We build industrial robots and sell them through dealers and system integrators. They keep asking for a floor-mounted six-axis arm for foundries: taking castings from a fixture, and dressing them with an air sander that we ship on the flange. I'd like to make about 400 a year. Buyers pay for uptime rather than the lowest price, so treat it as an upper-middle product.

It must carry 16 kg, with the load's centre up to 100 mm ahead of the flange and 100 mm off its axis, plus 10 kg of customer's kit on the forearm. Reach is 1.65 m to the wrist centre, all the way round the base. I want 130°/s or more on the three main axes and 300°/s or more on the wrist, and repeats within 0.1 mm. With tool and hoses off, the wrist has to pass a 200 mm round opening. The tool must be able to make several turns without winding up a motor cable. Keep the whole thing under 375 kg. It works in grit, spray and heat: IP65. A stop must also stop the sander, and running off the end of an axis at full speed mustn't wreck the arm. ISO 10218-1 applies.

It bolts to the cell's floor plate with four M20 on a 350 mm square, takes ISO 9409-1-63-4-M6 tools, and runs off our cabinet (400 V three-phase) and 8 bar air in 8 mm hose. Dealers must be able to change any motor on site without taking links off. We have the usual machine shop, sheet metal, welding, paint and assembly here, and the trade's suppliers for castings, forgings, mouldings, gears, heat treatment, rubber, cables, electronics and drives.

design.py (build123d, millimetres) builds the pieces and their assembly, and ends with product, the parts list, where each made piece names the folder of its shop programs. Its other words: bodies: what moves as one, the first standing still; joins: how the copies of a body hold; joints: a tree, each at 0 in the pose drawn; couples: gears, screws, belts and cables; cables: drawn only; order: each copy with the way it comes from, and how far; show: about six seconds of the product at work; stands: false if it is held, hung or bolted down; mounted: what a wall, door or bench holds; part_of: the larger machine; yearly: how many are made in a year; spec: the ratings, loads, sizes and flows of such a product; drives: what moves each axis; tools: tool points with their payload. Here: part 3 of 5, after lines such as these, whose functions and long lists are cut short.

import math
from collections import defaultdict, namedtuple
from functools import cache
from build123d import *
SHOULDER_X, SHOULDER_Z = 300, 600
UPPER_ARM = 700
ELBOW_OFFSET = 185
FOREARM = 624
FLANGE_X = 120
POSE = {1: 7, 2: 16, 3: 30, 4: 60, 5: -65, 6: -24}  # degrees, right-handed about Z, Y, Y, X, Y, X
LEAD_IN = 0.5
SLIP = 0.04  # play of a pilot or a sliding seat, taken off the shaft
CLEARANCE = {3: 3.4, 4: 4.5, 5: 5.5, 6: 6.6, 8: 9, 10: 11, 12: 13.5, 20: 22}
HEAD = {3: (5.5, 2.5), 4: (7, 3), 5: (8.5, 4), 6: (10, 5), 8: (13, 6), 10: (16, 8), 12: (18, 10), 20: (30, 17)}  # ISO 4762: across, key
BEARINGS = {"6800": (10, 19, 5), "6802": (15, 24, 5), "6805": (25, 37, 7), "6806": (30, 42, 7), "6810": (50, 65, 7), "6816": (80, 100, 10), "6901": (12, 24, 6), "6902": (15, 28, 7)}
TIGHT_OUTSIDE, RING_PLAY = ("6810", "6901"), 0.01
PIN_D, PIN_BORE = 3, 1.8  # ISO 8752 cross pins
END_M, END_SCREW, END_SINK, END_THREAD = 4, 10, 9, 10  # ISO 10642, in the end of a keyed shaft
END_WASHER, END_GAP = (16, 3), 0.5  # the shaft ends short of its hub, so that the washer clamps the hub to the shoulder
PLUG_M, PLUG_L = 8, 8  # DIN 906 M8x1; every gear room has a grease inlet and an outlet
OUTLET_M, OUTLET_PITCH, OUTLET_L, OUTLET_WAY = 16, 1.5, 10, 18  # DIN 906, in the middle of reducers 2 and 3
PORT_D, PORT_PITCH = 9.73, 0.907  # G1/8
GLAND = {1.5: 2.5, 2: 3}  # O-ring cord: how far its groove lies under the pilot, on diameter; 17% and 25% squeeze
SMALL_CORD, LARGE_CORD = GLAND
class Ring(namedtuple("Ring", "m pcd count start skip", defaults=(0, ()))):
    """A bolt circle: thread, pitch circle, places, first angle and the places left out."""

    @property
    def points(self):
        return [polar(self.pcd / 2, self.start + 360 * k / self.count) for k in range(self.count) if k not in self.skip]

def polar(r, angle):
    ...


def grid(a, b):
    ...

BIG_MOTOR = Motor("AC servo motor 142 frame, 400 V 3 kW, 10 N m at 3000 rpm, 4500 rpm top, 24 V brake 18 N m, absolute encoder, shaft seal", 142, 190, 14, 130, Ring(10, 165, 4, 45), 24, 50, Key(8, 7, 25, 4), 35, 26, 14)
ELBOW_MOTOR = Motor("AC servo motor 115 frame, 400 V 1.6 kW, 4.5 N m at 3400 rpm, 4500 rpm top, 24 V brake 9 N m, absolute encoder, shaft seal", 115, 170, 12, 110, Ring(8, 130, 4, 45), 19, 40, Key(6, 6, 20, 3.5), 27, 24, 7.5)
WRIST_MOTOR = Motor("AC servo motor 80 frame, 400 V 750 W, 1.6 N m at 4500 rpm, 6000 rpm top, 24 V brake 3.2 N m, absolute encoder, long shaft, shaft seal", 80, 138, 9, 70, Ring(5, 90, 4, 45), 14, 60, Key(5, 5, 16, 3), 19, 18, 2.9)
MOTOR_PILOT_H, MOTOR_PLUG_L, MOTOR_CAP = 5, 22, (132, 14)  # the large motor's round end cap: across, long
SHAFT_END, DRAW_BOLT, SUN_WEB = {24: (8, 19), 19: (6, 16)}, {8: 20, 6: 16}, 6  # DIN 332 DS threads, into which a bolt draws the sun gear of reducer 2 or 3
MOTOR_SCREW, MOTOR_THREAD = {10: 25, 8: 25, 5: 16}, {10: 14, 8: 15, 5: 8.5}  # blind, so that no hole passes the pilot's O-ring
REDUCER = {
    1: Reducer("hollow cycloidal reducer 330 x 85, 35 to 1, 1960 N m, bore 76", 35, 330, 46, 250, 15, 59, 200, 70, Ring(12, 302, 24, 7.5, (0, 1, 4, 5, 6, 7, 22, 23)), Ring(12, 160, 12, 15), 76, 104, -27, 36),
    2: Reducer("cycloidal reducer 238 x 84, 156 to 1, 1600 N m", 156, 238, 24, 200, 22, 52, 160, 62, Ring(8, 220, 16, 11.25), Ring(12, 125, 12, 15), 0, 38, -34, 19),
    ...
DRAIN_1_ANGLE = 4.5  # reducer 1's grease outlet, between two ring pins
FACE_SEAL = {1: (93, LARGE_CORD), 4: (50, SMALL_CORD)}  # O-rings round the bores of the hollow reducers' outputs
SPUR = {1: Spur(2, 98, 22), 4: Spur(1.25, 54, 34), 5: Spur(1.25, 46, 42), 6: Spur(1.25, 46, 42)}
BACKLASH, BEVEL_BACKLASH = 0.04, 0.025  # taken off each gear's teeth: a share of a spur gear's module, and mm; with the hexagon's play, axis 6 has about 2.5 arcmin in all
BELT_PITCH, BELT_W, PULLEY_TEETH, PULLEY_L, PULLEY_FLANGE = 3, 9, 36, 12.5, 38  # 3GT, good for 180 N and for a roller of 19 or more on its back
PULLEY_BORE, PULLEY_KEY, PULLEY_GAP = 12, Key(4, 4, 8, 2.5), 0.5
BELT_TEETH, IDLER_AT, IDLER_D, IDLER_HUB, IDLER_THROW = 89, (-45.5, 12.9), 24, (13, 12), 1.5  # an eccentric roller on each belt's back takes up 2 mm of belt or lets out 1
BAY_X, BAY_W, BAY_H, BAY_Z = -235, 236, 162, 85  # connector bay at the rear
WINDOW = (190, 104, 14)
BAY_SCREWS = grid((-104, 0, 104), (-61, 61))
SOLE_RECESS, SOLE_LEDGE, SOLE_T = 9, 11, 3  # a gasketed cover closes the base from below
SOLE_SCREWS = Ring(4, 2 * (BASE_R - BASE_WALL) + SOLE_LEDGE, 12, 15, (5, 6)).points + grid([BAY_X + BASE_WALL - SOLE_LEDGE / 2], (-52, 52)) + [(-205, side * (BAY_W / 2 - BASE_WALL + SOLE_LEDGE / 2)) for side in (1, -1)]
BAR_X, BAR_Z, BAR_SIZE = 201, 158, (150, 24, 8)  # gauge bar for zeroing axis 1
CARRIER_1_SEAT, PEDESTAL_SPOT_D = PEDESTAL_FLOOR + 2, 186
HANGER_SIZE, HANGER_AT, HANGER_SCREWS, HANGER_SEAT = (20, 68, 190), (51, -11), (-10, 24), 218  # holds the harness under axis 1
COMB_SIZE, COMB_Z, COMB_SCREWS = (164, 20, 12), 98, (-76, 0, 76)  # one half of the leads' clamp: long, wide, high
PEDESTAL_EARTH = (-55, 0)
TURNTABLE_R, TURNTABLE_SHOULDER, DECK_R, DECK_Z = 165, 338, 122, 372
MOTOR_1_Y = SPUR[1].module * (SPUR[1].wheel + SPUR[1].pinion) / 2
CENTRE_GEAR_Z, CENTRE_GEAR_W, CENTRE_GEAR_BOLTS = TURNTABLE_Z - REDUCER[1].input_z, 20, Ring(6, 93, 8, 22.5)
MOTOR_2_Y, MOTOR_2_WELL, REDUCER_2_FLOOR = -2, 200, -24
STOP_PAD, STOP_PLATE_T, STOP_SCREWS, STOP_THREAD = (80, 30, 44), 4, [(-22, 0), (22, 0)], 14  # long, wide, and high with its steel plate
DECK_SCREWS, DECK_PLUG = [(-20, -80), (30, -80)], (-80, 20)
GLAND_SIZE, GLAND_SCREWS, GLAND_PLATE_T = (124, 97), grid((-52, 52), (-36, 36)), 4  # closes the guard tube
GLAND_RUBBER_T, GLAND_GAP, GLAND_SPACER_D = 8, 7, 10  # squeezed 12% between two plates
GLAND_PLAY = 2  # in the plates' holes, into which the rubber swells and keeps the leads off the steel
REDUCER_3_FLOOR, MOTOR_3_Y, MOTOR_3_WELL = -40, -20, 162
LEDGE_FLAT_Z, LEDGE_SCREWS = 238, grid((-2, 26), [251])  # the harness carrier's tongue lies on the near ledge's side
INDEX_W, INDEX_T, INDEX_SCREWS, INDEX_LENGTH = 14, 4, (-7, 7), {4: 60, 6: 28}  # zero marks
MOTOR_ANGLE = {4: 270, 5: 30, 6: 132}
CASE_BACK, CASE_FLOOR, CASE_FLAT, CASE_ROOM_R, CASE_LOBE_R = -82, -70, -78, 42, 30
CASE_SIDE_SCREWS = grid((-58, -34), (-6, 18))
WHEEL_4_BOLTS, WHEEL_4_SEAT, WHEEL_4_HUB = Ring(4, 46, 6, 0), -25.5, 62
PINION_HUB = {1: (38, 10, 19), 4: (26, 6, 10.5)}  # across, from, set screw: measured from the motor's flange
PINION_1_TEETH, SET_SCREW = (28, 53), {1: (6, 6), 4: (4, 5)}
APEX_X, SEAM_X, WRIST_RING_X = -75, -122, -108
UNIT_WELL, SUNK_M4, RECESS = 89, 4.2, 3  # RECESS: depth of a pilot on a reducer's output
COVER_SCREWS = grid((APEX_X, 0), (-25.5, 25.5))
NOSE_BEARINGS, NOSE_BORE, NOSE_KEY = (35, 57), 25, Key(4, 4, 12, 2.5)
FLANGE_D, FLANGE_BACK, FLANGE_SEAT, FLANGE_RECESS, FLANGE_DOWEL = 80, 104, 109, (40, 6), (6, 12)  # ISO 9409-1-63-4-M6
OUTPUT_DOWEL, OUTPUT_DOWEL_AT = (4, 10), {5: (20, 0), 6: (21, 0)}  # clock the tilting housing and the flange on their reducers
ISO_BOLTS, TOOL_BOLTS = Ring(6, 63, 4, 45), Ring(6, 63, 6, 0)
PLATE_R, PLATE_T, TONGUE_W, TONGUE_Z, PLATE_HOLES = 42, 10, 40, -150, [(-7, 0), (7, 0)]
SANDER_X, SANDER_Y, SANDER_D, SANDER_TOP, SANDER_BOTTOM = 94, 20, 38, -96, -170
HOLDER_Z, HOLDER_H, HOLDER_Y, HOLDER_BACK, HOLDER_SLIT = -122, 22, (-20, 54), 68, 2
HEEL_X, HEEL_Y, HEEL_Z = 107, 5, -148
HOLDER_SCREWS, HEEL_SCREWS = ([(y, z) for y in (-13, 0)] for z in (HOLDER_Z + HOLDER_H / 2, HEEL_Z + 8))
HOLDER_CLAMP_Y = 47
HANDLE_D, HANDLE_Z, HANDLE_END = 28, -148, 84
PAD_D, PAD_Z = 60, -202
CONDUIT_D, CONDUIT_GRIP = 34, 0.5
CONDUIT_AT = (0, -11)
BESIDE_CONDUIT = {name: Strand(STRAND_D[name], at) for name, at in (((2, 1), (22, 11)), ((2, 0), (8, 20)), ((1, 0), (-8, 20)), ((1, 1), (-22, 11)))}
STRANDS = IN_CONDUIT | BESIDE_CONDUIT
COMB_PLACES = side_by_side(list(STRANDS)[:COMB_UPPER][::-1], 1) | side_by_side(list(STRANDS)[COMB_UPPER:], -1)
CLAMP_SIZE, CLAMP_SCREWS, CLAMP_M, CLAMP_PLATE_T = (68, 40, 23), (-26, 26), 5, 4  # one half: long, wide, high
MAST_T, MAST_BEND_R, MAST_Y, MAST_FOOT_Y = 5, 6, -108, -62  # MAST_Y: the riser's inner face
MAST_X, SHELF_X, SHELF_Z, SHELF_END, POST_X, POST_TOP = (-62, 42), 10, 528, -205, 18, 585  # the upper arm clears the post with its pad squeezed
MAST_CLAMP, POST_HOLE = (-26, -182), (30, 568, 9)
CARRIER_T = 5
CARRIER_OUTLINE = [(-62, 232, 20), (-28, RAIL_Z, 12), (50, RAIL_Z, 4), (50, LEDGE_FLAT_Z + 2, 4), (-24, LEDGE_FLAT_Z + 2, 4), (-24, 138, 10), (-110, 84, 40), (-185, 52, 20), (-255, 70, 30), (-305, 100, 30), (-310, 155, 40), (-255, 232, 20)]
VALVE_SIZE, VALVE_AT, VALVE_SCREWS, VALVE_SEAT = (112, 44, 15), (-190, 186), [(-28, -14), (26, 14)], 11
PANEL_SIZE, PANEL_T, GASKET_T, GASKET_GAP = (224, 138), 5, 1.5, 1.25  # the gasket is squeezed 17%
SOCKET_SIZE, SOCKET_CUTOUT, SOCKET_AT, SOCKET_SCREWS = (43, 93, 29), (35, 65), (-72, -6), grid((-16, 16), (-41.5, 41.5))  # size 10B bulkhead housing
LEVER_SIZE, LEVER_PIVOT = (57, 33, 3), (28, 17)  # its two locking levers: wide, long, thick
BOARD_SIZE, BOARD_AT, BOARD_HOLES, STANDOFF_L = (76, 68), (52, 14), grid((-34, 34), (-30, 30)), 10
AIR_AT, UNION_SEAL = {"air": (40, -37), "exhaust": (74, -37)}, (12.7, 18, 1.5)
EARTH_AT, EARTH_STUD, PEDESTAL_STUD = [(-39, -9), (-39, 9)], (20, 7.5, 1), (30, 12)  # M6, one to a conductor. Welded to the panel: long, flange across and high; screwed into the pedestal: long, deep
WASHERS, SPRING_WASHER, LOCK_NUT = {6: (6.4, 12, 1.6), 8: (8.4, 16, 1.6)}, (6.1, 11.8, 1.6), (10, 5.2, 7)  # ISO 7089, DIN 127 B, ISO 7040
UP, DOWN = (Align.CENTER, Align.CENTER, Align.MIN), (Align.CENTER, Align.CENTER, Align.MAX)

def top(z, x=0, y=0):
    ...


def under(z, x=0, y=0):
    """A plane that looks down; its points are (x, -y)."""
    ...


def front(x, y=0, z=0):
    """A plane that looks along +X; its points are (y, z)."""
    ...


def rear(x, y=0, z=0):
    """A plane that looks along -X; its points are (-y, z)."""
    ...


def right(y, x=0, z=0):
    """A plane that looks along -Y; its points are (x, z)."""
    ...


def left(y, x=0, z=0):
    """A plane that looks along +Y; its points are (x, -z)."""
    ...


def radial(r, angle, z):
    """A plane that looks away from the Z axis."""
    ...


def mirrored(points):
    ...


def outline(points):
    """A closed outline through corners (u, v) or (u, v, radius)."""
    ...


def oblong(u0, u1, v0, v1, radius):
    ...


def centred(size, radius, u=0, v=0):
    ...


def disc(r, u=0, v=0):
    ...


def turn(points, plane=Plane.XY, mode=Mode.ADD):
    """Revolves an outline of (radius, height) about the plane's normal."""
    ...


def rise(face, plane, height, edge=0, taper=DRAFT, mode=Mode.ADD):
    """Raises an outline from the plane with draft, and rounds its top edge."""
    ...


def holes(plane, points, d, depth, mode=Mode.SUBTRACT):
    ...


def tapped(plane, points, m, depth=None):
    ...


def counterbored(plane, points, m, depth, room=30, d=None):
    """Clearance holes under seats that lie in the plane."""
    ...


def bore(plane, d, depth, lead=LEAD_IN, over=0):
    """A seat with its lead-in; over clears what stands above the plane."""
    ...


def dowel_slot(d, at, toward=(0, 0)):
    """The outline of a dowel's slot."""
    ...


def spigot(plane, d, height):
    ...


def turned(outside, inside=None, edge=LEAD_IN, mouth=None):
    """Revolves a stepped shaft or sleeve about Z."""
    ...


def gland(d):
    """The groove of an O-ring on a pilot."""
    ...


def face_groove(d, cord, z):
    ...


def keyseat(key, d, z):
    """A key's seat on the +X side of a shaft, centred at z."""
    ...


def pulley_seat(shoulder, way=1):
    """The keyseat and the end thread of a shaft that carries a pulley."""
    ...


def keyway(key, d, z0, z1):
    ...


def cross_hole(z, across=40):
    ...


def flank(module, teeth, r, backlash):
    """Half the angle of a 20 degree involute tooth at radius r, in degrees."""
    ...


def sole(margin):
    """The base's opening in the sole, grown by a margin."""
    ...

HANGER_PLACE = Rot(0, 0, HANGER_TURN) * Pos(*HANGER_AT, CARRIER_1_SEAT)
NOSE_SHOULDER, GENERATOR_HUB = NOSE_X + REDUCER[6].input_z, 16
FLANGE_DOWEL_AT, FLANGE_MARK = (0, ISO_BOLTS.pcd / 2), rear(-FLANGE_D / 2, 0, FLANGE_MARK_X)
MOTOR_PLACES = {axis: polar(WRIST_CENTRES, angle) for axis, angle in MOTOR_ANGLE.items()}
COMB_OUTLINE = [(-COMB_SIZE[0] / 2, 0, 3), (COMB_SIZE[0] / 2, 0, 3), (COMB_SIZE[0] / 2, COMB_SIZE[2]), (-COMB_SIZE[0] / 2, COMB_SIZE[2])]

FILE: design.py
def make_lead_clamp_half():
    """Half the comb that grips each lead and hose in the base: it lies on y = 0, and they run along Z."""
    _, wide, high = COMB_SIZE
    with BuildPart() as half:
        extrude(outline(COMB_OUTLINE), wide / 2, both=True)
        for name, x in COMB_PLACES.items():
            holes(top(wide / 2), [(x, high)], STRANDS[name].d - CONDUIT_GRIP, wide)
        holes(left(high), [(x, 0) for x in COMB_SCREWS], CLEARANCE[CLAMP_M], high)
    return half.part


HANGER_CLAMP_SCREWS = [(0, COMB_Z - CARRIER_1_SEAT + z) for z in COMB_SCREWS]


def make_harness_hanger():
    """Hangs under the pedestal, and takes the pull and the twist of the harness off its plugs."""
    thick, wide, long = HANGER_SIZE
    with BuildPart() as hanger:
        extrude(front(-thick / 2) * oblong(-wide / 2, wide / 2, -long, 0, 2), thick)
        tapped(top(0), [(0, y) for y in HANGER_SCREWS], 6, 15)
        tapped(front(thick / 2), HANGER_CLAMP_SCREWS, CLAMP_M, 13)
    return hanger.part


PLATE_SPIGOT_H = 4


def make_tool_plate():
    """Drawn about axis 6, which is its Z."""
    with BuildPart() as plate:
        with BuildSketch():
            Circle(PLATE_R)
            add(oblong(-TONGUE_W / 2, TONGUE_W / 2, TONGUE_Z, 0, 3))
            fillet(vertices().filter_by(lambda v: abs(math.hypot(v.X, v.Y) - PLATE_R) < 1e-3 and v.Y < -1), 7)
        extrude(amount=PLATE_T)
        spigot(under(0), FLANGE_RECESS[0], PLATE_SPIGOT_H)
        holes(top(PLATE_T), TOOL_BOLTS.points, CLEARANCE[6], PLATE_T)
        holes(top(PLATE_T), PLATE_HOLES, 3, 4)
        holes(top(PLATE_T), HOLDER_SCREWS + HEEL_SCREWS, CLEARANCE[5], PLATE_T)
        extrude(dowel_slot(FLANGE_DOWEL[0], FLANGE_DOWEL_AT), PLATE_SPIGOT_H + 1, mode=Mode.SUBTRACT)
    return plate.part


HOLDER_OUTLINE = [(HOLDER_BACK, HOLDER_Y[0], 18), (FLANGE_X, HOLDER_Y[0], 1), (FLANGE_X, HOLDER_Y[1], 2), (HOLDER_BACK, HOLDER_Y[1], 2)]
HEEL_OUTLINE = [(HEEL_X, HOLDER_Y[0]), (FLANGE_X, HOLDER_Y[0], 1), (FLANGE_X, HEEL_Y), (HEEL_X, HEEL_Y)]


def make_tool_holder():
    """A slit collar round the sander, with a heel along the tool plate; in the flange's frame."""
    middle = HOLDER_Z + HOLDER_H / 2
    with BuildPart() as holder:
        extrude(top(HOLDER_Z) * outline(HOLDER_OUTLINE), HOLDER_H)
        extrude(top(HEEL_Z) * outline(HEEL_OUTLINE), HOLDER_Z - HEEL_Z)
        bore(top(HOLDER_Z + HOLDER_H, SANDER_X, SANDER_Y), SANDER_D, HOLDER_H)
        with Locations((SANDER_X, SANDER_Y, HOLDER_Z)):
            Box(HOLDER_SLIT, HOLDER_Y[1], HOLDER_H, align=(Align.CENTER, Align.MIN, Align.MIN), mode=Mode.SUBTRACT)
        tapped(front(FLANGE_X), HOLDER_SCREWS, 5)
        tapped(front(FLANGE_X), HEEL_SCREWS, 5, FLANGE_X - HEEL_X)
        holes(front(FLANGE_X, 0, middle), [(HOLDER_CLAMP_Y, 0)], CLEARANCE[5], FLANGE_X - SANDER_X)
        tapped(rear(HOLDER_BACK, 0, middle), [(-HOLDER_CLAMP_Y, 0)], 5, SANDER_X - HOLDER_BACK)
    return holder.part


# ---- Sheet
def make_gauge_bar():
    long, high, t = BAR_SIZE
    with BuildPart() as bar:
        extrude(oblong(-long / 2, long / 2, -high / 2, high / 2, 3), t)
        holes(top(t), [(0, 0), (12 - long / 2, 0), (long / 2 - 12, 0)], CLEARANCE[8], t)
    return bar.part


def make_index(axis):
    tip = INDEX_LENGTH[axis]
    with BuildPart() as index:
        extrude(outline([(-14, -INDEX_W / 2, 2), (tip - 5, -INDEX_W / 2, 2), (tip, 0, 1), (tip - 5, INDEX_W / 2, 2), (-14, INDEX_W / 2, 2)]), INDEX_T)
        holes(top(INDEX_T), [(x, 0) for x in INDEX_SCREWS], CLEARANCE[4], INDEX_T)
    return index.part


MAST_RELIEF = 12


def make_conduit_mast():
    """A Z of sheet on the column's deck: foot, riser, a shelf for the conduit's clamp, and a post to tie leads to."""
    t, r, inner, outer = MAST_T, MAST_BEND_R, MAST_Y, MAST_Y - MAST_T
    with BuildPart() as mast:
        extrude(front(MAST_X[0]) * outline([(MAST_FOOT_Y, DECK_Z), (MAST_FOOT_Y, DECK_Z + t), (inner, DECK_Z + t, r), (inner, SHELF_Z - MAST_RELIEF), (outer, SHELF_Z - MAST_RELIEF), (outer, DECK_Z, r + t)]), MAST_X[1] - MAST_X[0])
        extrude(front(MAST_X[0]) * outline([(inner, SHELF_Z - MAST_RELIEF), (inner, SHELF_Z + t, r + t), (SHELF_END, SHELF_Z + t), (SHELF_END, SHELF_Z), (outer, SHELF_Z, r), (outer, SHELF_Z - MAST_RELIEF)]), SHELF_X - MAST_X[0])
        extrude(right(inner) * outline([(POST_X, SHELF_Z - MAST_RELIEF), (MAST_X[1], SHELF_Z - MAST_RELIEF), (MAST_X[1], POST_TOP, 6), (POST_X, POST_TOP, 6)]), t)
        holes(right(outer), [POST_HOLE[:2]], POST_HOLE[2], t)
        holes(top(DECK_Z + t), DECK_SCREWS, CLEARANCE[6], t)
        tapped(top(SHELF_Z + t, *MAST_CLAMP), [(x, 0) for x in CLAMP_SCREWS], CLAMP_M, t)
    return mast.part


CARRIER_SCREWS = [(x, ELBOW_OFFSET + z) for x, z in CASE_SIDE_SCREWS] + LEDGE_SCREWS
CARRIER_VALVE_SCREWS = [(VALVE_AT[0] + u, VALVE_AT[1] + v) for u, v in VALVE_SCREWS]


def make_harness_carrier():
    """The plate beside the wrist motors that shields their plugs and carries the tool's valve."""
    with BuildPart() as plate:
        extrude(outline(CARRIER_OUTLINE), CARRIER_T)
        holes(top(CARRIER_T), CARRIER_SCREWS, CLEARANCE[5], CARRIER_T)
        tapped(top(CARRIER_T), CARRIER_VALVE_SCREWS, 4, CARRIER_T)
    return plate.part


def make_clamp_plate():
    """Spreads the screws' force over a clamp's plastic half."""
    with BuildPart() as plate:
        extrude(centred((CLAMP_SIZE[0] - 4, CLAMP_SIZE[1] - 4), 3), CLAMP_PLATE_T)
        holes(top(CLAMP_PLATE_T), [(x, 0) for x in CLAMP_SCREWS], CLEARANCE[CLAMP_M], CLAMP_PLATE_T)
    return plate.part


PANEL_SOCKET_SCREWS = [(at + u, v) for at in SOCKET_AT for u, v in SOCKET_SCREWS]
PANEL_BOARD_SCREWS = [(BOARD_AT[0] + u, BOARD_AT[1] + v) for u, v in BOARD_HOLES]


def make_connector_panel():
    with BuildPart() as panel:
        extrude(centred(PANEL_SIZE, 8), PANEL_T)
        for at in SOCKET_AT:
            extrude(centred(SOCKET_CUTOUT, 2, at), PANEL_T, mode=Mode.SUBTRACT)
        holes(top(PANEL_T), BAY_SCREWS, CLEARANCE[5], PANEL_T)
        holes(top(PANEL_T), AIR_AT.values(), 12.5, PANEL_T)
        tapped(top(PANEL_T), PANEL_SOCKET_SCREWS, 4, PANEL_T)
        tapped(top(PANEL_T), PANEL_BOARD_SCREWS, 3, PANEL_T)
    return panel.part


def make_panel_gasket():
    with BuildPart() as gasket:
        extrude(centred(PANEL_SIZE, 8), GASKET_T)
        extrude(centred(WINDOW, WINDOW[2]), GASKET_T, mode=Mode.SUBTRACT)
        holes(top(GASKET_T), BAY_SCREWS, CLEARANCE[5], GASKET_T)
    return gasket.part


def make_sole_cover():
    with BuildPart() as cover:
        extrude(sole(SOLE_LEDGE - 0.5), SOLE_T, dir=(0, 0, 1))
        holes(top(SOLE_T), SOLE_SCREWS, CLEARANCE[4], SOLE_T)
    return cover.part


def make_sole_gasket():
    with BuildPart() as gasket:
        extrude(sole(SOLE_LEDGE - 0.5), GASKET_T, dir=(0, 0, 1))
        extrude(sole(0), GASKET_T, dir=(0, 0, 1), mode=Mode.SUBTRACT)
        holes(top(GASKET_T), SOLE_SCREWS, CLEARANCE[4], GASKET_T)
    return gasket.part


def gland_holes(thick, play):
    for d, at in [(CONDUIT_D, CONDUIT_AT), *BESIDE_CONDUIT.values()]:
        holes(top(thick), [at], d + play, thick)


def make_gland_plate():
    """One of the two plates that squeeze the gland's rubber."""
    with BuildPart() as plate:
        extrude(centred(GLAND_SIZE, 8), GLAND_PLATE_T)
        gland_holes(GLAND_PLATE_T, GLAND_PLAY)
        holes(top(GLAND_PLATE_T), GLAND_SCREWS, CLEARANCE[6], GLAND_PLATE_T)
    return plate.part


def make_gland_rubber():
    """Seals and grips the conduit and the leads of motors 1 and 2 on the column's deck; it lies between four spacers."""
    with BuildPart() as rubber:
        extrude(outline([GLAND_SCREWS[k] for k in (0, 2, 3, 1)]), GLAND_RUBBER_T)
        gland_holes(GLAND_RUBBER_T, -CONDUIT_GRIP)
        holes(top(GLAND_RUBBER_T), GLAND_SCREWS, GLAND_SPACER_D, GLAND_RUBBER_T)
    return rubber.part


BOARD_T, CELL_AT, CELL_PEGS, CELL_PEG_D = 1.6, (0, -1), [(-23.25, 6), (23.25, -6)], 2.64  # AA cell holder


def make_encoder_board():
    with BuildPart() as board:
        extrude(centred(BOARD_SIZE, 2), BOARD_T)
        holes(top(BOARD_T), BOARD_HOLES, 3.2, BOARD_T)
        holes(top(BOARD_T, *CELL_AT), CELL_PEGS, CELL_PEG_D, BOARD_T)
    return board.part


# ---- Bought drive units
def sleeve(inner, outer, z0, z1, mode=Mode.ADD):
    turn([(inner / 2, z0), (outer / 2, z0), (outer / 2, z1), (inner / 2, z1)], mode=mode)


def o_groove(d, cord, z):
    sleeve(d - GLAND[cord], d + 1, z - 0.68 * cord, z + 0.68 * cord, Mode.SUBTRACT)

def motor_levels(motor):
    """Heights of the stator's two ends, the rear bearing, the brake's two ends and the encoder's two ends."""
    return [-motor.flange - 3] + [-round(share * motor.length) for share in (0.57, 0.6, 0.68, 0.82, 0.85, 0.95)]


def motor_plugs(motor):
    """Planes on which the power and the encoder socket stand: on the side of a large motor, on the back of a small one."""
    if motor is WRIST_MOTOR:
        return [under(-motor.length, 0, way * motor.frame / 5) for way in (1, -1)]
    return [front(motor.frame / 2 - 1, 0, -share * motor.length) for share in (0.62, 0.84)]


MOTOR_BEARING_W = 7


def make_motor_case(motor):
    half, room, levels = motor.frame / 2, 0.84 * motor.frame, motor_levels(motor)
    with BuildPart() as case:
        with BuildSketch() as frame:
            Rectangle(motor.frame, motor.frame)
            Circle(motor.bolts.pcd / 2 + motor.bolts.m * 1.2, mode=Mode.INTERSECT)
        extrude(amount=-motor.flange)
        with BuildSketch(top(-motor.flange)):
            Rectangle(motor.frame - 2, motor.frame - 2)
            with PolarLocations(motor.bolts.pcd / 2 + half / 2 - HEAD[motor.bolts.m][0] / 2 - 1.5, 4, 45):  # room for the screws
                RectangleRounded(half, half * 0.9, half / 4, mode=Mode.SUBTRACT)
        extrude(amount=motor.flange - motor.length)
        chamfer(case.faces().sort_by(Axis.Z)[0].edges(), 2)
        for z in (levels[2], levels[4]):  # seams of the brake housing and the encoder's cap
            with BuildSketch(top(z)):
                add(frame.sketch)
                RegularPolygon(half - 3, 8, major_radius=False, rotation=22.5, mode=Mode.SUBTRACT)
            extrude(amount=-1, mode=Mode.SUBTRACT)
        if motor is BIG_MOTOR:
            sleeve(MOTOR_CAP[0], 2 * motor.frame, -motor.length, MOTOR_CAP[1] - motor.length, Mode.SUBTRACT)
        spigot(top(0), motor.pilot, MOTOR_PILOT_H)
        o_groove(motor.pilot, SMALL_CORD, MOTOR_PILOT_H / 2)
        holes(top(0), motor.bolts.points, CLEARANCE[motor.bolts.m], motor.flange)
        holes(top(MOTOR_PILOT_H), [(0, 0)], motor.shaft_d + 1, -levels[6])
        holes(top(levels[0]), [(0, 0)], room, levels[0] - levels[1])
        holes(top(levels[3]), [(0, 0)], 0.75 * motor.frame, levels[3] - levels[6])
        for z in (levels[0] + MOTOR_BEARING_W, levels[2]):
            holes(top(z), [(0, 0)], 2 * motor.shaft_d + 4, MOTOR_BEARING_W)
        for plane in motor_plugs(motor):  # keyed round sockets
            r = motor.plug_d / 2
            turn([(0, 0), (r + 2, 0), (r + 2, 4), (r, 4), (r, MOTOR_PLUG_L), (0, MOTOR_PLUG_L)], plane)
    return case.part


def make_motor_stator(motor):
    levels, od = motor_levels(motor), 0.84 * motor.frame
    with BuildPart() as stator:
        sleeve(0.5 * motor.frame + 1.5, od, levels[1] + 10, levels[0] - 10)
        turn([(0.27 * motor.frame, levels[1] + 1, 3), (od / 2 - 3, levels[1] + 1, 3), (od / 2 - 3, levels[0] - 1, 3), (0.27 * motor.frame, levels[0] - 1, 3)])  # windings
    return stator.part


def make_motor_rotor(motor):
    levels = motor_levels(motor)
    with BuildPart() as rotor:
        turned([(motor.shaft_d / 2, levels[5] - 8, levels[4]), (motor.shaft_d, levels[4], levels[1] + 10), (0.5 * motor.frame, levels[1] + 10, levels[0] - 10), (motor.shaft_d, levels[0] - 10, motor.shaft_l)])
        keyseat(motor.key, motor.shaft_d, motor.key_z)
        if motor.shaft_d in SHAFT_END:
            tapped(top(motor.shaft_l), [(0, 0)], *SHAFT_END[motor.shaft_d])
    return rotor.part


def make_motor_brake(motor):
    levels = motor_levels(motor)
    with BuildPart() as brake:
        sleeve(motor.shaft_d + 1, 0.7 * motor.frame, levels[4], levels[3])
        sleeve(0.55 * motor.frame, motor.frame, levels[3] - 8, levels[3] - 6, Mode.SUBTRACT)  # air gap of the armature
    return brake.part


def make_motor_encoder(motor):
    levels = motor_levels(motor)
    with BuildPart() as encoder:
        sleeve(motor.shaft_d / 2 + 1, 0.5 * motor.frame, levels[6], levels[5])
    return encoder.part


def make_motor_bearing(motor):
    with BuildPart() as bearing:
        sleeve(motor.shaft_d + 0.2, 2 * motor.shaft_d + 3.9, 0.05, MOTOR_BEARING_W - 0.05)
    return bearing.part


RING_PINS, DISC_GAP = 40, 0.4
CASE_THREAD, CARRIER_THREAD, OUTPUT_THREAD, INPUT_THREAD, COVER_THREAD = 26, 21, 10, 11, 8


def cycloid_levels(unit):
    """Middle of the disc pair, a disc's thickness, and the radii of the crank circle and the pin circle."""
    return (unit.front - unit.back) / 2 + 2, round(0.14 * (unit.front + unit.back)), round(0.34 * unit.out_d), unit.out_d / 2 + 3


DRAIN_1 = radial(REDUCER[1].od / 2, DRAIN_1_ANGLE, cycloid_levels(REDUCER[1])[0])


def make_cycloidal_case(unit):
    middle, t, _, pins = cycloid_levels(unit)
    with BuildPart() as case:
        turned([(unit.body - SLIP, -unit.back, 0), (unit.od, 0, unit.flange), (unit.body, unit.flange, unit.front)],
               [(2 * pins + 2, -unit.back, middle - t - 1), (2 * pins, middle - t - 1, middle + t + 1), (2 * pins + 2, middle + t + 1, unit.front - 3), (unit.out_d + 1, unit.front - 3, unit.front)], 1)
        holes(top(middle + t), Ring(0, 2 * pins, RING_PINS).points, unit.out_d / 28, 2 * t, Mode.ADD)
        o_groove(unit.body, LARGE_CORD, -5)
        if unit.bore:
            tapped(under(0), unit.case_bolts.points, unit.case_bolts.m, CASE_THREAD)
            tapped(DRAIN_1, [(0, 0)], PLUG_M, PLUG_L + 4)
            holes(DRAIN_1, [(0, 0)], 5, unit.od / 2 - pins + 1)
        else:
            holes(top(unit.flange), unit.case_bolts.points, CLEARANCE[unit.case_bolts.m], unit.flange)
    return case.part


def make_cycloidal_carrier(unit):
    middle, t, cranks, _ = cycloid_levels(unit)
    low, journal = 7 - unit.back, unit.out_d - 10
    with BuildPart() as carrier:
        turned([(journal, middle + t + 1, unit.front - 3.5), (unit.out_d - SLIP, unit.front - 3.5, unit.out_z)])
        turned([(journal, low, middle - t - 1)])
        holes(top(middle + t + 1), Ring(0, 2 * cranks, 3, 60).points, 0.15 * unit.out_d, 2 * t + 2, Mode.ADD)  # posts
        holes(top(middle + t + 3), Ring(0, 2 * cranks, 3).points, 0.08 * unit.out_d, unit.front + unit.back)
        if unit is REDUCER[1]:
            holes(top(unit.out_z), [(0, 0)], unit.bore, unit.out_z + unit.back)
            face_groove(*FACE_SEAL[1], unit.out_z)
        else:
            holes(top(middle + t + 1), [(0, 0)], unit.input_d + 1, unit.front + unit.back)
            tapped(top(unit.out_z), [(0, 0)], OUTLET_M, unit.out_z)
        tapped(top(unit.out_z), unit.out_bolts.points, unit.out_bolts.m, CARRIER_THREAD)
    return carrier.part


def make_cycloidal_disc(unit):
    """One lobe fewer than the ring has pins; drawn concentric and clear of them."""
    _, t, cranks, pins = cycloid_levels(unit)
    tip = pins - unit.out_d / 56 - 0.3
    with BuildPart() as lobed:
        with BuildSketch():
            with BuildLine():
                Spline([polar(tip - 0.2 - (k % 2) * unit.out_d / 70, 180 * k / (RING_PINS - 1)) for k in range(2 * (RING_PINS - 1))], periodic=True)
            make_face()
        extrude(amount=t - DISC_GAP)
        holes(top(t), Ring(0, 2 * cranks, 3, 60).points, 0.15 * unit.out_d + 5, t)
        holes(top(t), Ring(0, 2 * cranks, 3).points, 0.12 * unit.out_d, t)
        holes(top(t), [(0, 0)], (unit.bore or unit.input_d) + 4, t)
    return lobed.part


def make_cycloidal_crank(unit):
    """Crankshaft with its planet wheel, whose teeth are left off."""
    middle, t, cranks, _ = cycloid_levels(unit)
    planet = min(2 * cranks - unit.input_d - 1, 0.33 * unit.out_d)
    with BuildPart() as crank:
        turned([(planet, 0.5 - unit.back, 6.5 - unit.back), (0.08 * unit.out_d, 6.5 - unit.back, middle - t), (0.12 * unit.out_d, middle - t, middle + t), (0.08 * unit.out_d, middle + t, middle + t + 3)], edge=0.2)
    return crank.part


def make_main_bearing(unit):
    with BuildPart() as bearing:
        sleeve(unit.out_d - 9.6, 2 * cycloid_levels(unit)[3] + 2, 0, 7)
    return bearing.part


def make_cycloidal_input(unit, motor=None, flange_z=0):
    """Axis 1's is a sleeve that takes the centre gear; the others are keyed on their motor's shaft, and bolted to its end."""
    with BuildPart() as sun:
        if motor:
            end, (m, _) = flange_z + motor.shaft_l, SHAFT_END[motor.shaft_d]
            turned([(unit.input_d, unit.input_z, end + SUN_WEB)], [(motor.shaft_d, unit.input_z, end), (CLEARANCE[m], end, end + SUN_WEB)])
            keyway(motor.key, motor.shaft_d, unit.input_z, end)
        else:
            turned([(unit.input_d - SLIP, unit.input_z, 6.5 - unit.back)], [(unit.bore, unit.input_z, 6.5 - unit.back)])
            tapped(under(unit.input_z), CENTRE_GEAR_BOLTS.points, CENTRE_GEAR_BOLTS.m, INPUT_THREAD)
    return sun.part


def wave_levels(unit):
    """The flexspline's diameter, its open end and its floor."""
    return round(0.73 * unit.body), {REDUCER[4]: 9, REDUCER[5]: 12, REDUCER[6]: 4}[unit] - unit.back, unit.out_z - 11


INPUT_BEARING, INPUT_BEARINGS, OUTPUT_BEARING = (15, 28, 7), (3, 33.5), (51, 65, 8)  # in reducer 5
OUTPUT_BEARING_Z = REDUCER[5].front - OUTPUT_BEARING[2] - 1


def make_strain_wave_case(unit):
    """Reducer 6 is open at the back, and goes on over its wave generator."""
    cup, low, _ = wave_levels(unit)
    steps = [(unit.body - SLIP, -unit.back, 0), (unit.od, 0, unit.flange), (unit.body - SLIP, unit.flange, unit.front)]
    with BuildPart() as case:
        turned([step for step in steps if step[2] > step[1]], [(cup - 1 if unit is REDUCER[6] else unit.input_d + 1, -unit.back, low - 0.5), (max(cup, unit.out_d) + 1, low - 0.5, unit.front)])
        if unit is REDUCER[5]:
            counterbored(under(SUNK_M4), unit.case_bolts.points, unit.case_bolts.m, unit.flange, d=7.5)
            tapped(under(0), COVER_SCREWS[2:], 4, COVER_THREAD)
            for (_, od, wide), z in ((INPUT_BEARING, INPUT_BEARINGS[0]), (OUTPUT_BEARING, OUTPUT_BEARING_Z)):
                holes(under(z), [(0, 0)], od, wide)
        elif unit is REDUCER[6]:
            counterbored(top(unit.flange - SUNK_M4), unit.case_bolts.points, unit.case_bolts.m, unit.flange - SUNK_M4)
        else:
            holes(top(unit.flange), unit.case_bolts.points, CLEARANCE[unit.case_bolts.m], unit.flange)
        o_groove(unit.body, SMALL_CORD, -5 if unit.back else unit.flange + 5)
    return case.part


def make_strain_wave_output(unit):
    """Flexspline and output ring; the teeth are left off."""
    cup, low, floor = wave_levels(unit)
    with BuildPart() as output:
        turned([(unit.out_d - SLIP, floor, unit.out_z)])
        sleeve(cup - 3, cup, low, unit.front - 1 if unit is REDUCER[5] else floor + 1)
        if unit is REDUCER[4]:
            holes(top(unit.out_z), [(0, 0)], unit.bore + 2, unit.out_z - floor)
            face_groove(*FACE_SEAL[4], unit.out_z)
        else:
            holes(top(unit.out_z), [OUTPUT_DOWEL_AT[5 if unit is REDUCER[5] else 6]], OUTPUT_DOWEL[0], OUTPUT_DOWEL[1] / 2)
        if unit is REDUCER[5]:
            holes(under(INPUT_BEARINGS[1]), [(0, 0)], *INPUT_BEARING[1:])
        tapped(top(unit.out_z), unit.out_bolts.points, unit.out_bolts.m, OUTPUT_THREAD)
    return output.part


def make_wave_generator(unit):
    cup, low, floor = wave_levels(unit)
    start = -PULLEY_GAP if unit is REDUCER[5] else unit.input_z
    end = {REDUCER[4]: floor - 1, REDUCER[5]: INPUT_BEARINGS[1] + INPUT_BEARING[2] - 1, REDUCER[6]: start + GENERATOR_HUB}[unit]
    steps = [(PULLEY_BORE - SLIP, unit.input_z, start), (unit.input_d - SLIP, start, low), (cup - 4, low, low + 6), (unit.input_d, low + 6, end)]
    with BuildPart() as generator:
        turned([step for step in steps if step[2] > step[1]], [(unit.bore, start, end)] if unit.bore else None, 0.3)
        if unit is REDUCER[4]:
            tapped(under(start), WHEEL_4_BOLTS.points, WHEEL_4_BOLTS.m, INPUT_THREAD)
        elif unit is REDUCER[5]:
            pulley_seat(start, -1)
        else:
            keyway(NOSE_KEY, unit.bore, start, end)
    return generator.part


def make_unit_bearing(d, od, wide):
    """Drawn as one ring."""
    with BuildPart() as bearing:
        sleeve(d + 0.2, od, 0, wide)
    return bearing.part


# ---- Other bought parts
def make_bevel_gear(bevel, bore_d, hub_d=None, gap_on_x=False):
    """A mitre gear with its apex at the origin. The shop has no bevel generator, so these are catalogue gears."""
    m, lean = bevel.module, math.sqrt(0.5)
    cone = m * bevel.teeth / 2 / lean
    toe = (cone - bevel.face) / cone
    heel = lambda up, k=1.0: (k * (cone + up) * lean, k * (cone - up) * lean)  # (radius, z) of a point on the back cone, up from the pitch line
    virtual = bevel.teeth / lean
    half = lambda up: (cone + up) * math.radians(180 / virtual - flank(m, virtual, cone + up, BEVEL_BACKLASH))
    side = [(half(up * m), up * m) for up in (1.3, 0.65, 0, -0.6, -1.25)]
    gap = [Wire.make_polygon([(heel(up, k)[0], k * t, heel(up, k)[1]) for t, up in side + [(-t, up) for t, up in side[::-1]]]) for k in (0.9 * toe, 1.1)]
    hub = (hub_d or bevel.hub_d) / 2
    with BuildPart() as gear:
        turn([(bore_d / 2, heel(-1.6 * m, toe)[1]), heel(-1.6 * m, toe), heel(m, toe), heel(m), heel(-2 * m), (hub, heel(-2 * m)[1]), (hub, bevel.back), (bore_d / 2, bevel.back)])
        with PolarLocations(0, bevel.teeth, 0 if gap_on_x else 180 / bevel.teeth):
            add(Solid.make_loft(gap, ruled=True), mode=Mode.SUBTRACT)
        cross_hole(bevel.pin)
    return gear.part


PULLEY_R = PULLEY_TEETH * BELT_PITCH / (2 * math.pi)  # pitch radius
BELT_LAND, BELT_BACK, BELT_TOOTH, FLANGE_T = 0.38, 0.89, 1.14, 1
PULLEY_GROOVE = (1, 1.2)  # radius, deep


def make_pulley(flanged):
    """Keyed, with a recess for its end washer. One of each pair has no flanges, so that the belt slides on."""
    (r, deep), (washer, sunk) = PULLEY_GROOVE, END_WASHER
    with BuildPart() as pulley:
        sleeve(PULLEY_BORE, 2 * (PULLEY_R - BELT_LAND), 0, PULLEY_L)
        with PolarLocations(PULLEY_R - BELT_LAND - deep + r, PULLEY_TEETH):
            Cylinder(r, PULLEY_L, align=UP, mode=Mode.SUBTRACT)
        for z in (0, PULLEY_L - FLANGE_T) if flanged else ():
            sleeve(PULLEY_BORE, PULLEY_FLANGE, z, z + FLANGE_T)
        holes(top(PULLEY_L), [(0, 0)], washer + 1, sunk)
        keyway(PULLEY_KEY, PULLEY_BORE, 0, PULLEY_L)
    return pulley.part


def belt_line(out):
    """The belt's way round both pulleys and under the roller, at a distance outside its pitch line."""
    wheels = [(Vector(APEX_X, 0), PULLEY_R + out), (Vector(0, 0), PULLEY_R + out), (Vector(*IDLER_AT), out - IDLER_D / 2 - BELT_BACK)]
    runs = []
    for (a, ra), (b, rb) in zip(wheels, wheels[1:] + wheels[:1]):
        aside = math.degrees(math.atan2(b.Y - a.Y, b.X - a.X) + math.asin((ra - rb) / (b - a).length)) - 90
        runs.append((a + Vector(*polar(ra, aside)), b + Vector(*polar(rb, aside))))
    return Wire([edge for (p, q), (after, _) in zip(runs, runs[1:] + runs[:1]) for edge in (Edge.make_line(p, q), Edge.make_tangent_arc(q, q - p, after))])


def make_belt():
    line = belt_line(0)

    def at(s, out):  # s runs round the pitch line
        share = s / (BELT_TEETH * BELT_PITCH) % 1
        return tuple(line @ share + (line % share).cross(Vector(0, 0, out)))[:2]
    side = [(0.85, -BELT_LAND), (0.75, -BELT_LAND - 0.6 * BELT_TOOTH), (0.3, -BELT_LAND - BELT_TOOTH)]
    tooth = mirrored(side) + side[::-1]
    with BuildPart() as belt:
        extrude(Face(belt_line(BELT_BACK)), BELT_W / 2, both=True)
        extrude(outline([at(k * BELT_PITCH + s, out) for k in range(BELT_TEETH) for s, out in tooth]), BELT_W, both=True, mode=Mode.SUBTRACT)
    return belt.part


IDLER_SEAT = IDLER_HUB[1] - SUNK_M4


def make_idler_hub():
    """Is turned about its screw by a pin in its top until the belt has 85 N in each run, and is then clamped."""
    d, high = IDLER_HUB
    with BuildPart() as hub:
        turned([(d, 0, high)], edge=0.3)
        counterbored(top(IDLER_SEAT), [(-IDLER_THROW, 0)], 4, IDLER_SEAT, d=7.5)
        holes(top(high), [(d / 3, 0)], 2, 3)
    return hub.part


def make_idler_roller():
    with BuildPart() as roller:
        turned([(IDLER_D, 1, IDLER_HUB[1] - 0.5)], [(IDLER_HUB[0] + 0.3, 1, IDLER_HUB[1] - 0.5)], 0.3)
    return roller.part


def make_bearing_ring(size, inner):
    """The row of balls is drawn as a rib of the inner ring, in the outer ring's groove."""
    d, od, wide = BEARINGS[size]
    between, balls, (gap, play) = d + 0.32 * (od - d), d + 0.7 * (od - d), (0, 0) if inner else (0.3, 0.05)
    race = [(between + gap, 0, wide / 4 - play), (balls + gap, wide / 4 - play, 3 * wide / 4 + play), (between + gap, 3 * wide / 4 + play, wide)]
    with BuildPart() as ring:
        turned(*((race, [(d, 0, wide)]) if inner else ([(od, 0, wide)], race)), 0.3)
    return ring.part


def make_lip_seal(d, od, wide):
    r, h = d / 2, (od - d) / 2
    with BuildPart() as seal:
        turn([(r + a * h, b * wide) for a, b in [(0.2, 0), (1, 0), (1, 1), (0.75, 1), (0.75, 0.3), (0.35, 0.3), (0.35, 0.9), (0.2, 0.9), (0, 0.7), (0.2, 0.3)]])
    return seal.part


def make_o_ring(d, cord):
    """In a groove of a pilot of diameter d."""
    with BuildPart() as ring:
        Torus((d - GLAND[cord] + cord) / 2, cord / 2)
    return ring.part


def make_circlip(clip):
    """Thins toward its two lugs, which have eyes for the pliers."""
    r, way = clip.groove / 2, 1 if clip.groove < clip.seat else -1
    eyes, edges = r + way * clip.lug / 2, [disc(r), disc(r + way * 0.8 * clip.band, 0, 0.2 * way * clip.band)]
    eye, span = (math.degrees((clip.gap / 2 + k * clip.eye) / eyes) for k in (1, 2))
    with BuildPart() as ring:
        extrude(edges[way > 0], clip.t)
        extrude(edges[way < 0], clip.t, mode=Mode.SUBTRACT)
        revolve(Rot(0, 0, -90 - span) * (Plane.XZ * outline([(r, 0), (r + way * clip.lug, 0), (r + way * clip.lug, clip.t), (r, clip.t)])), Axis.Z, 2 * span)
        Box(clip.gap, clip.seat, 3 * clip.t, align=(Align.CENTER, Align.MAX, Align.CENTER), mode=Mode.SUBTRACT)
        holes(top(clip.t), [polar(eyes, side * eye - 90) for side in (1, -1)], clip.eye, clip.t)
    return ring.part


def make_key(key):
    with BuildPart() as bar:
        with BuildSketch():
            SlotOverall(key.length, key.w)
        extrude(amount=key.h)
        chamfer(bar.edges().filter_by(Axis.Z, reverse=True), 0.2 if key.w < 5 else 0.3)
    return bar.part


def make_pin(d, length, bore_d=0):
    with BuildPart() as pin:
        turned([(d, 0, length)], [(bore_d, 0, length)] if bore_d else None, 0.15 if bore_d else LEAD_IN)
    return pin.part


def hexagon(plane, across, height, mode=Mode.ADD):
    extrude(plane * outline([polar(across / math.sqrt(3), angle) for angle in range(0, 360, 60)]), height, mode=mode)


@cache
def make_screw(m, length):
    across, key = HEAD[m]
    with BuildPart() as screw:
        turn([(0, -length), (0.4 * m, -length), (m / 2, 0.1 * m - length), (m / 2, 0), (across / 2, 0), (across / 2, 0.9 * m), (across / 2 - 0.1 * m, m), (0, m)])
        hexagon(top(m), key, -0.55 * m, Mode.SUBTRACT)
    return screw.part


def make_end_screw():
    r = END_M / 2
    with BuildPart() as screw:
        turn([(0, -END_SCREW), (0.8 * r, -END_SCREW), (r, 0.2 * r - END_SCREW), (r, r - END_SINK / 2), (END_SINK / 2, 0), (0, 0)])
        hexagon(top(0), 2.5, -1.8, Mode.SUBTRACT)
    return screw.part


def make_set_screw(m, length):
    with BuildPart() as screw:
        turned([(m, -length, 0)], edge=0.1 * m)
        hexagon(top(0), m / 2, -0.4 * m, Mode.SUBTRACT)
    return screw.part


def make_nut(m, across, height):
    with BuildPart() as nut:
        hexagon(top(0), across, height)
        holes(top(height), [(0, 0)], m, height)
    return nut.part


def make_lock_nut():
    across, flats, high = LOCK_NUT
    with BuildPart() as nut:
        hexagon(top(0), across, flats)
        turn([(0, flats), (0.47 * across, flats), (0.47 * across, high, 0.7), (0, high)])
        holes(top(high), [(0, 0)], 6, high)
    return nut.part


def make_weld_stud():
    long, across, high = EARTH_STUD
    with BuildPart() as stud:
        turned([(across, 0, high), (6, high, long)], edge=0.3)
    return stud.part


def make_stop_pad(size, points):
    """Polyurethane, bonded to a steel plate on which its screws bear."""
    with BuildPart() as pad:
        rise(centred(size, 3), top(0), size[2], 2, 1)
        counterbored(top(STOP_PLATE_T), points, 6, STOP_PLATE_T, size[2])
    return pad.part


def make_socket():
    """Size 10B bulkhead housing with its insert and its two levers, which lie open; its gasket is left off."""
    (wide, long, t), (v, z) = LEVER_SIZE, LEVER_PIVOT
    with BuildPart() as socket:
        extrude(centred(SOCKET_SIZE, 3), 4)
        extrude(centred((SOCKET_SIZE[0], 73), 5), SOCKET_SIZE[2])
        for side in (1, -1):
            corners = [(wide / 2, 0), (wide / 2, long), (-wide / 2, long), (-wide / 2, 0), (t - wide / 2, 0), (t - wide / 2, long - t), (wide / 2 - t, long - t), (wide / 2 - t, 0)]
            extrude(top(z) * outline([(u, side * (v - 6 + along)) for u, along in corners]), 6, both=True)
            holes(front(wide / 2, side * v, z), [(0, 0)], 8, wide, Mode.ADD)
        extrude(top(SOCKET_SIZE[2]) * centred((SOCKET_CUTOUT[0] - 1, SOCKET_CUTOUT[1] - 2), 3), -14, mode=Mode.SUBTRACT)
        extrude(centred((SOCKET_CUTOUT[0] - 1, SOCKET_CUTOUT[1] - 2), 3), -16)
        holes(top(SOCKET_SIZE[2] - 14), grid((-9, 0, 9), (-21, -7, 7, 21)), 4, 8)
        holes(top(4), SOCKET_SCREWS, CLEARANCE[4], 4)
    return socket.part


def make_air_union():
    with BuildPart() as union:
        hexagon(top(0), 19, 5)
        turned([(12, -18, 5), (14, 5, 16)])
        holes(top(16), [(0, 0)], 8, 34)
    return union.part


# The valve's ports by their ISO 11727 numbers. With the coil dead, supply 1 is joined to 2, which is plugged, and the sander's port 4 to exhaust 5.
VALVE_PORTS = {**{number: front(VALVE_SIZE[0] / 2, v, VALVE_SIZE[2] / 2) for number, v in ((2, -11), (4, 11))}, **{number: left(VALVE_SIZE[1] / 2, u, VALVE_SIZE[2] / 2) for number, u in ((5, -14), (1, 10), (3, 40))}}
PLUGGED_PORT, SANDER_PORT = 2, 4
PORT_DEPTH, FITTING_THREAD, FITTING_L = 8, 6, 21


def make_valve():
    long, wide, high = VALVE_SIZE
    with BuildPart() as valve:
        extrude(centred(VALVE_SIZE, 2), high)
        with Locations((-long / 2 + 18, 0, high)):  # seam of the solenoid
            Box(1, wide, 2, mode=Mode.SUBTRACT)
        counterbored(top(VALVE_SEAT), VALVE_SCREWS, 4, high)
        for port in VALVE_PORTS.values():
            holes(port, [(0, 0)], PORT_D, PORT_DEPTH)
    return valve.part


def make_fitting():
    with BuildPart() as fitting:
        hexagon(top(0), 14, 5)
        turned([(PORT_D, -FITTING_THREAD, 0), (13.8, 0, FITTING_L - 2.5), (12, FITTING_L - 2.5, FITTING_L)])
        holes(top(FITTING_L), [(0, 0)], 8, FITTING_L - 2.5)
        holes(top(FITTING_L), [(0, 0)], 6, FITTING_L + FITTING_THREAD)
    return fitting.part


def make_port_plug():
    with BuildPart() as plug:
        turned([(PORT_D, -FITTING_THREAD, 0), (14, 0, 3)])
        hexagon(top(3), 5, -5, Mode.SUBTRACT)
    return plug.part


def make_ring_terminal():
    with BuildPart() as terminal:
        extrude(disc(6), 1)
        extrude(oblong(0, 14, -2.8, 2.8, 1), 1)
        holes(front(26, 0, 3.35), [(0, 0)], 6.7, 13.5, Mode.ADD)
        holes(top(1), [(0, 0)], 6.4, 1)
    return terminal.part


def make_spacer(inner, outer, length):
    with BuildPart() as spacer:
        sleeve(inner, outer, 0, length)
    return spacer.part


HANDLE_PORT, PAD_TOP, PAD_STUD = left(SANDER_D / 2, 0, HANDLE_Z), PAD_Z + 12, 8


def make_sander_body():
    """Drawn about its spindle, at the heights of the flange's frame."""
    with BuildPart() as body:
        r = SANDER_D / 2
        turn([(0, SANDER_BOTTOM), (r - 4, SANDER_BOTTOM), (r, SANDER_BOTTOM + 5), (r, SANDER_TOP, 4), (0, SANDER_TOP)])
        holes(under(SANDER_BOTTOM), [(0, 0)], 12.4, 40)
        tapped(HANDLE_PORT, [(0, 0)], 12, 11)
    return body.part


def make_sander_handle():
    with BuildPart() as handle:
        end, r = HANDLE_END - SANDER_Y, HANDLE_D / 2
        turn([(0, 0), (r - 1, 0), (r, end / 2, 200), (r - 1, end - 8, 3), (8, end - 8), (8, end), (4, end), (4, end - 10), (0, end - 10)], left(0, 0, HANDLE_Z))
        holes(top(SANDER_TOP), [(0, 0)], SANDER_D, SANDER_TOP - SANDER_BOTTOM)
        holes(HANDLE_PORT.offset(1), [(0, 0)], 12, 10, Mode.ADD)
    return handle.part


def make_sander_spindle():
    with BuildPart() as spindle:
        turned([(26, PAD_TOP, SANDER_BOTTOM - 1), (12, SANDER_BOTTOM - 1, SANDER_BOTTOM + 39)])
        tapped(under(PAD_TOP), [(0, 0)], 6, PAD_STUD + 2)
    return spindle.part


def make_sander_pad():
    with BuildPart() as pad:
        turn([(0, PAD_Z), (PAD_D / 2, PAD_Z), (PAD_D / 2, PAD_Z + 3), (PAD_D / 2 - 7, PAD_Z + 10, 3), (13, PAD_TOP), (3, PAD_TOP), (3, PAD_TOP + PAD_STUD), (0, PAD_TOP + PAD_STUD)])
    return pad.part


BASE = Rot(0, 0, -90)
COLUMN = BASE * Rot(0, 0, POSE[1])
SHOULDER = COLUMN * Pos(SHOULDER_X, 0, SHOULDER_Z)
ARM = SHOULDER * Rot(0, POSE[2], 0)
ARM_HEAD = ARM * Pos(0, 0, UPPER_ARM)
ELBOW = ARM_HEAD * Rot(0, POSE[3], 0)
NECK = ELBOW * Pos(0, 0, ELBOW_OFFSET)
FORE = NECK * Rot(POSE[4], 0, 0)
WRIST = FORE * Pos(FOREARM, 0, 0)
TILT = WRIST * Rot(0, POSE[5], 0)
TOOL = TILT * Rot(POSE[6], 0, 0)


def on(frame, plane, spin=0):
    return frame * plane.location * Rot(0, 0, spin)


def up(frame, z):
    return frame * Pos(0, 0, z)


def point(frame, *at):
    return [round(v, 3) for v in (frame * Pos(*at)).position]


def heading(frame, way=(0, 0, 1)):
    return [round(v, 6) for v in ((frame * Pos(*way)).position - frame.position).normalized()]


# ---- Where every copy sits, on which body, and in which order it goes in
PLACES, BODIES, JOINS = defaultdict(list), defaultdict(list), []


def fit(piece, body, *places):
    """Books copies of a piece on a body, and gives their names."""
    names = [f"{piece}-{len(PLACES[piece]) + k + 1}" for k in range(len(places))]
    PLACES[piece] += places
    BODIES[body] += names
    return names


def joined(copies, other, how="press"):
    JOINS.extend([copy, other, how] for copy in copies)
    return copies


def put(copies, frame=None, travel=0):
    """A step: the copies come along the frame's Z, from above it, or from under it if the travel is negative."""
    if frame is None:
        return [{"put": copies}]
    return [{"put": copies, "from": heading(frame, (0, 0, travel)), "travel": abs(travel)}]


def group(name, steps, frame, travel):
    return [{"group": name, "steps": steps}, *put([f"@{name}"], frame, travel)]


def screws(m, length, body, seat, points, travel=0, painted=False):
    return put(fit(f"{'Painted screw' if painted else 'Screw'} M{m}x{length}", body, *(seat * Pos(*p) for p in points)), seat, travel or length + 10)


def bearing(size, at, travel, housing, shaft):
    """housing and shaft: each a body and the copy that takes the ring."""
    outer, inner = (fit(f"Bearing {size} {ring} ring", body, at) for ring, (body, _) in (("outer", housing), ("inner", shaft)))
    joined(*((outer, housing[1]) if size in TIGHT_OUTSIDE else (inner, shaft[1])))
    return put(outer + inner, at, travel)


def o_ring(d, cord, body, at, travel):
    return put(fit(f"O-ring {d - GLAND[cord]:g}x{cord:g}", body, at), at, travel)


def in_gland(d, z, body, frame, travel):
    return o_ring(d, SMALL_CORD, body, up(frame, z + gland(d).width / 2), travel)


def in_face(d, cord, z, body, frame):
    """An O-ring that lies in the groove of the face at z."""
    return o_ring(d, cord, body, up(frame, z + (cord - GLAND[cord]) / 2), 10)


def face_seal(axis, body, frame):
    return in_face(*FACE_SEAL[axis], REDUCER[axis].out_z, body, frame) if axis in FACE_SEAL else []


def key_in(key, d, z, body, frame, shaft):
    return put(joined(fit(f"Key {key.w}x{key.h}x{key.length}", body, on(frame, front(d / 2 - key.sunk, 0, z), 90)), shaft), on(frame, front(0)), 12)


def pinned(length, z, body, frame, hub):
    at = on(frame, front(-length / 2, 0, z))
    return put(joined(fit(f"Spring pin {PIN_D}x{length}", body, at), hub), at, length + 10)


def circlip(clip, body, at, travel, holder):
    return put(joined(fit(f"Circlip {clip.seat}", body, at), holder, "snap"), at, travel)


def shim(seat, body, at, travel):
    return put(fit(f"Shim {seat}", body, at), at, travel)


def end_screw(body, at):
    """at: the face of the hub."""
    return put(fit("End washer", body, at), at, 15) + put(fit(f"Countersunk screw M{END_M}x{END_SCREW}", body, up(at, END_WASHER[1])), at, 20)


def plug(body, at):
    return put(fit("Grease plug", body, at), at, 20)


def plugs(body, at, z):
    """An inlet above and an outlet below."""
    return plug(body, on(at, top(z))) + plug(body, on(at, under(-z)))


MOTORS = {"Large motor": BIG_MOTOR, "Elbow motor": ELBOW_MOTOR, "Wrist motor": WRIST_MOTOR}
MOTOR_OF = {1: "Large motor", 2: "Large motor", 3: "Elbow motor", 4: "Wrist motor", 5: "Wrist motor", 6: "Wrist motor"}
MOTOR_AT = {1: on(COLUMN, under(DECK_Z, 0, MOTOR_1_Y), 180), 2: on(SHOULDER, right(MOTOR_2_Y), 180), 3: on(ELBOW, right(MOTOR_3_Y), 180),
            **{axis: on(NECK, front(CASE_BACK, *place)) for axis, place in MOTOR_PLACES.items()}}
PINION_OF = {1: "Axis 1 pinion", 4: "Axis 4 pinion", 5: "Axis 5 pinion", 6: "Axis 6 pinion"}
DRIVEN_BY = {}


def pinion_phase(axis):
    """The turn of a rotor at which its pinion's teeth stand in the wheel's gaps."""
    if axis not in SPUR:
        return 0
    if axis == 1:
        return -90
    spur, angle = SPUR[axis], MOTOR_ANGLE[axis]
    return angle + 180 + 180 / spur.pinion + (angle - (POSE[4] if axis > 4 else 0)) * spur.wheel / spur.pinion


def motor_steps(axis, body):
    name, at, rotor = MOTOR_OF[axis], MOTOR_AT[axis], f"rotor {axis}"
    motor, shaft = MOTORS[name], at * Rot(0, 0, pinion_phase(axis))
    levels = motor_levels(motor)
    parts = [fit(f"{name} {part}", body, at)[0] for part in ("case", "stator", "brake", "encoder")]
    parts += fit(f"{name} bearing", body, up(at, levels[2] - MOTOR_BEARING_W))
    parts += fit(f"{name} bearing", f"rotor {axis} bearing" if axis > 4 else body, up(at, levels[0]))
    parts += fit(f"{name} rotor", rotor, shaft)
    DRIVEN_BY[axis] = [parts[1], parts[-1]]
    steps = put(parts) + o_ring(motor.pilot, SMALL_CORD, body, up(at, MOTOR_PILOT_H / 2), 70) + key_in(motor.key, motor.shaft_d, motor.key_z, rotor, shaft, parts[-1])
    if axis in SPUR:
        m, length = SET_SCREW[min(axis, 4)]
        seat = on(shaft, left(motor.shaft_d / 2 + length, 0, PINION_HUB[min(axis, 4)][2]))
        steps += put(fit(PINION_OF[axis], rotor, shaft), at, 60) + put(fit(f"Set screw M{m}x{length}", rotor, seat), seat, 15)
    return group(f"motor {axis}", steps, at, -80) + screws(motor.bolts.m, MOTOR_SCREW[motor.bolts.m], body, on(at, under(-motor.flange)), motor.bolts.points, motor.length + 30)


def sun_bolt(axis, carrier):
    """Bolts a sun gear to its motor's shaft through the middle of the reducer, and plugs the way."""
    motor, outlet = MOTORS[MOTOR_OF[axis]], up(carrier, REDUCER[axis].out_z - 1)
    m, _ = SHAFT_END[motor.shaft_d]
    return screws(m, DRAW_BOLT[m], f"rotor {axis}", up(MOTOR_AT[axis], motor.shaft_l + SUN_WEB), [(0, 0)], 90) + put(fit("Outlet plug", "upper arm", outlet), outlet, 20)


def cycloidal(axis, case, carrier, sun):
    """Each of case, carrier and sun is a body and its frame."""
    unit, name = REDUCER[axis], f"Reducer {axis}"
    middle, t, cranks, _ = cycloid_levels(unit)
    parts = fit(f"{name} case", *case) + fit(f"{name} carrier", *carrier) + fit(f"{name} input", *sun)
    parts += fit(f"{name} main bearing", case[0], up(case[1], middle - t - 8), up(case[1], middle + t + 1))
    parts += fit(f"{name} disc", carrier[0], up(carrier[1], middle - t), up(carrier[1], middle + DISC_GAP))
    parts += fit(f"{name} crank", carrier[0], *(carrier[1] * Pos(*p) for p in Ring(0, 2 * cranks, 3).points))
    return put(parts) + o_ring(unit.body, LARGE_CORD, case[0], up(case[1], -5), -50) + face_seal(axis, *carrier)


def strain_wave(axis, case, output, generator=None):
    unit, name = REDUCER[axis], f"Reducer {axis}"
    parts = fit(f"{name} case", *case) + fit(f"{name} flexspline", *output) + (fit(f"{name} wave generator", *generator) if generator else [])
    if axis == 5:
        parts += fit(f"{name} output bearing", case[0], up(case[1], OUTPUT_BEARING_Z))
        parts += [fit(f"{name} input bearing", body, up(frame, z))[0] for (body, frame), z in zip((case, output), INPUT_BEARINGS)]
    return put(parts) + o_ring(unit.body, SMALL_CORD, case[0], up(case[1], -5 if unit.back else unit.flange + 5), -50 if unit.back else 40) + face_seal(axis, *output)


def output_dowel(axis, body, frame, holder, travel):
    """Pressed into the holder while that still lies on the bench, with an anvil behind it."""
    at = frame * Pos(*OUTPUT_DOWEL_AT[axis], REDUCER[axis].out_z - OUTPUT_DOWEL[1] / 2)
    return put(joined(fit("Dowel {}x{}".format(*OUTPUT_DOWEL), body, at), holder), at, travel)


def conduit_clamp(body, at, length):
    travel, high, outward = 30, CLAMP_SIZE[2], on(at, left(0))
    halves = fit("Clamp half", body, at, at * Pos(0, 2 * high, 0) * Rot(0, 0, 180))
    steps = put(halves[:1], outward, travel) + put(halves[1:], outward, travel) + put(fit("Clamp plate", body, up(outward, 2 * high)), outward, travel)
    return steps + screws(CLAMP_M, length, body, up(outward, 2 * high + CLAMP_PLATE_T), [(x, 0) for x in CLAMP_SCREWS], travel + 35)


PANEL = on(BASE, rear(BAY_X - GASKET_GAP, 0, BAY_Z))
BOARD = on(PANEL, under(-STANDOFF_L, *BOARD_AT))
EARTH_STUDS = [on(PANEL, under(0, *at), spin) for at, spin in zip(EARTH_AT, (90, -90))]
EARTH, BOND = (up(stud, WASHERS[8][2]) for stud in EARTH_STUDS)
BASE_EARTH = on(BASE, under(CARRIER_1_SEAT, *PEDESTAL_EARTH), 90)
SOCKETS = [on(PANEL, top(PANEL_T, x)) for x in SOCKET_AT]
HANGER = BASE * HANGER_PLACE

COMB = HANGER * Plane((HANGER_SIZE[0] / 2, 0, COMB_Z - CARRIER_1_SEAT), (0, 0, 1), (0, 1, 0)).location


def comb_steps():
    high, outward = COMB_SIZE[2], on(COMB, left(0))
    halves = fit("Lead clamp half", "base", COMB, COMB * Pos(0, 2 * high, 0) * Rot(180, 0, 0))
    return put(halves[:1], outward, 30) + put(halves[1:], outward, 30) + screws(CLAMP_M, 35, "base", up(outward, 2 * high), [(x, 0) for x in COMB_SCREWS])


def earth_lug(at):
    """One lug to a stud, under a washer, a spring washer and a lock nut."""
    stack = (("Earth terminal", 0), ("Washer M6", 1), ("Spring washer", 1 + WASHERS[6][2]), ("Lock nut M6", 1 + WASHERS[6][2] + SPRING_WASHER[2]))
    return [step for piece, z in stack for step in put(fit(piece, "base", up(at, z)), at, 25)]
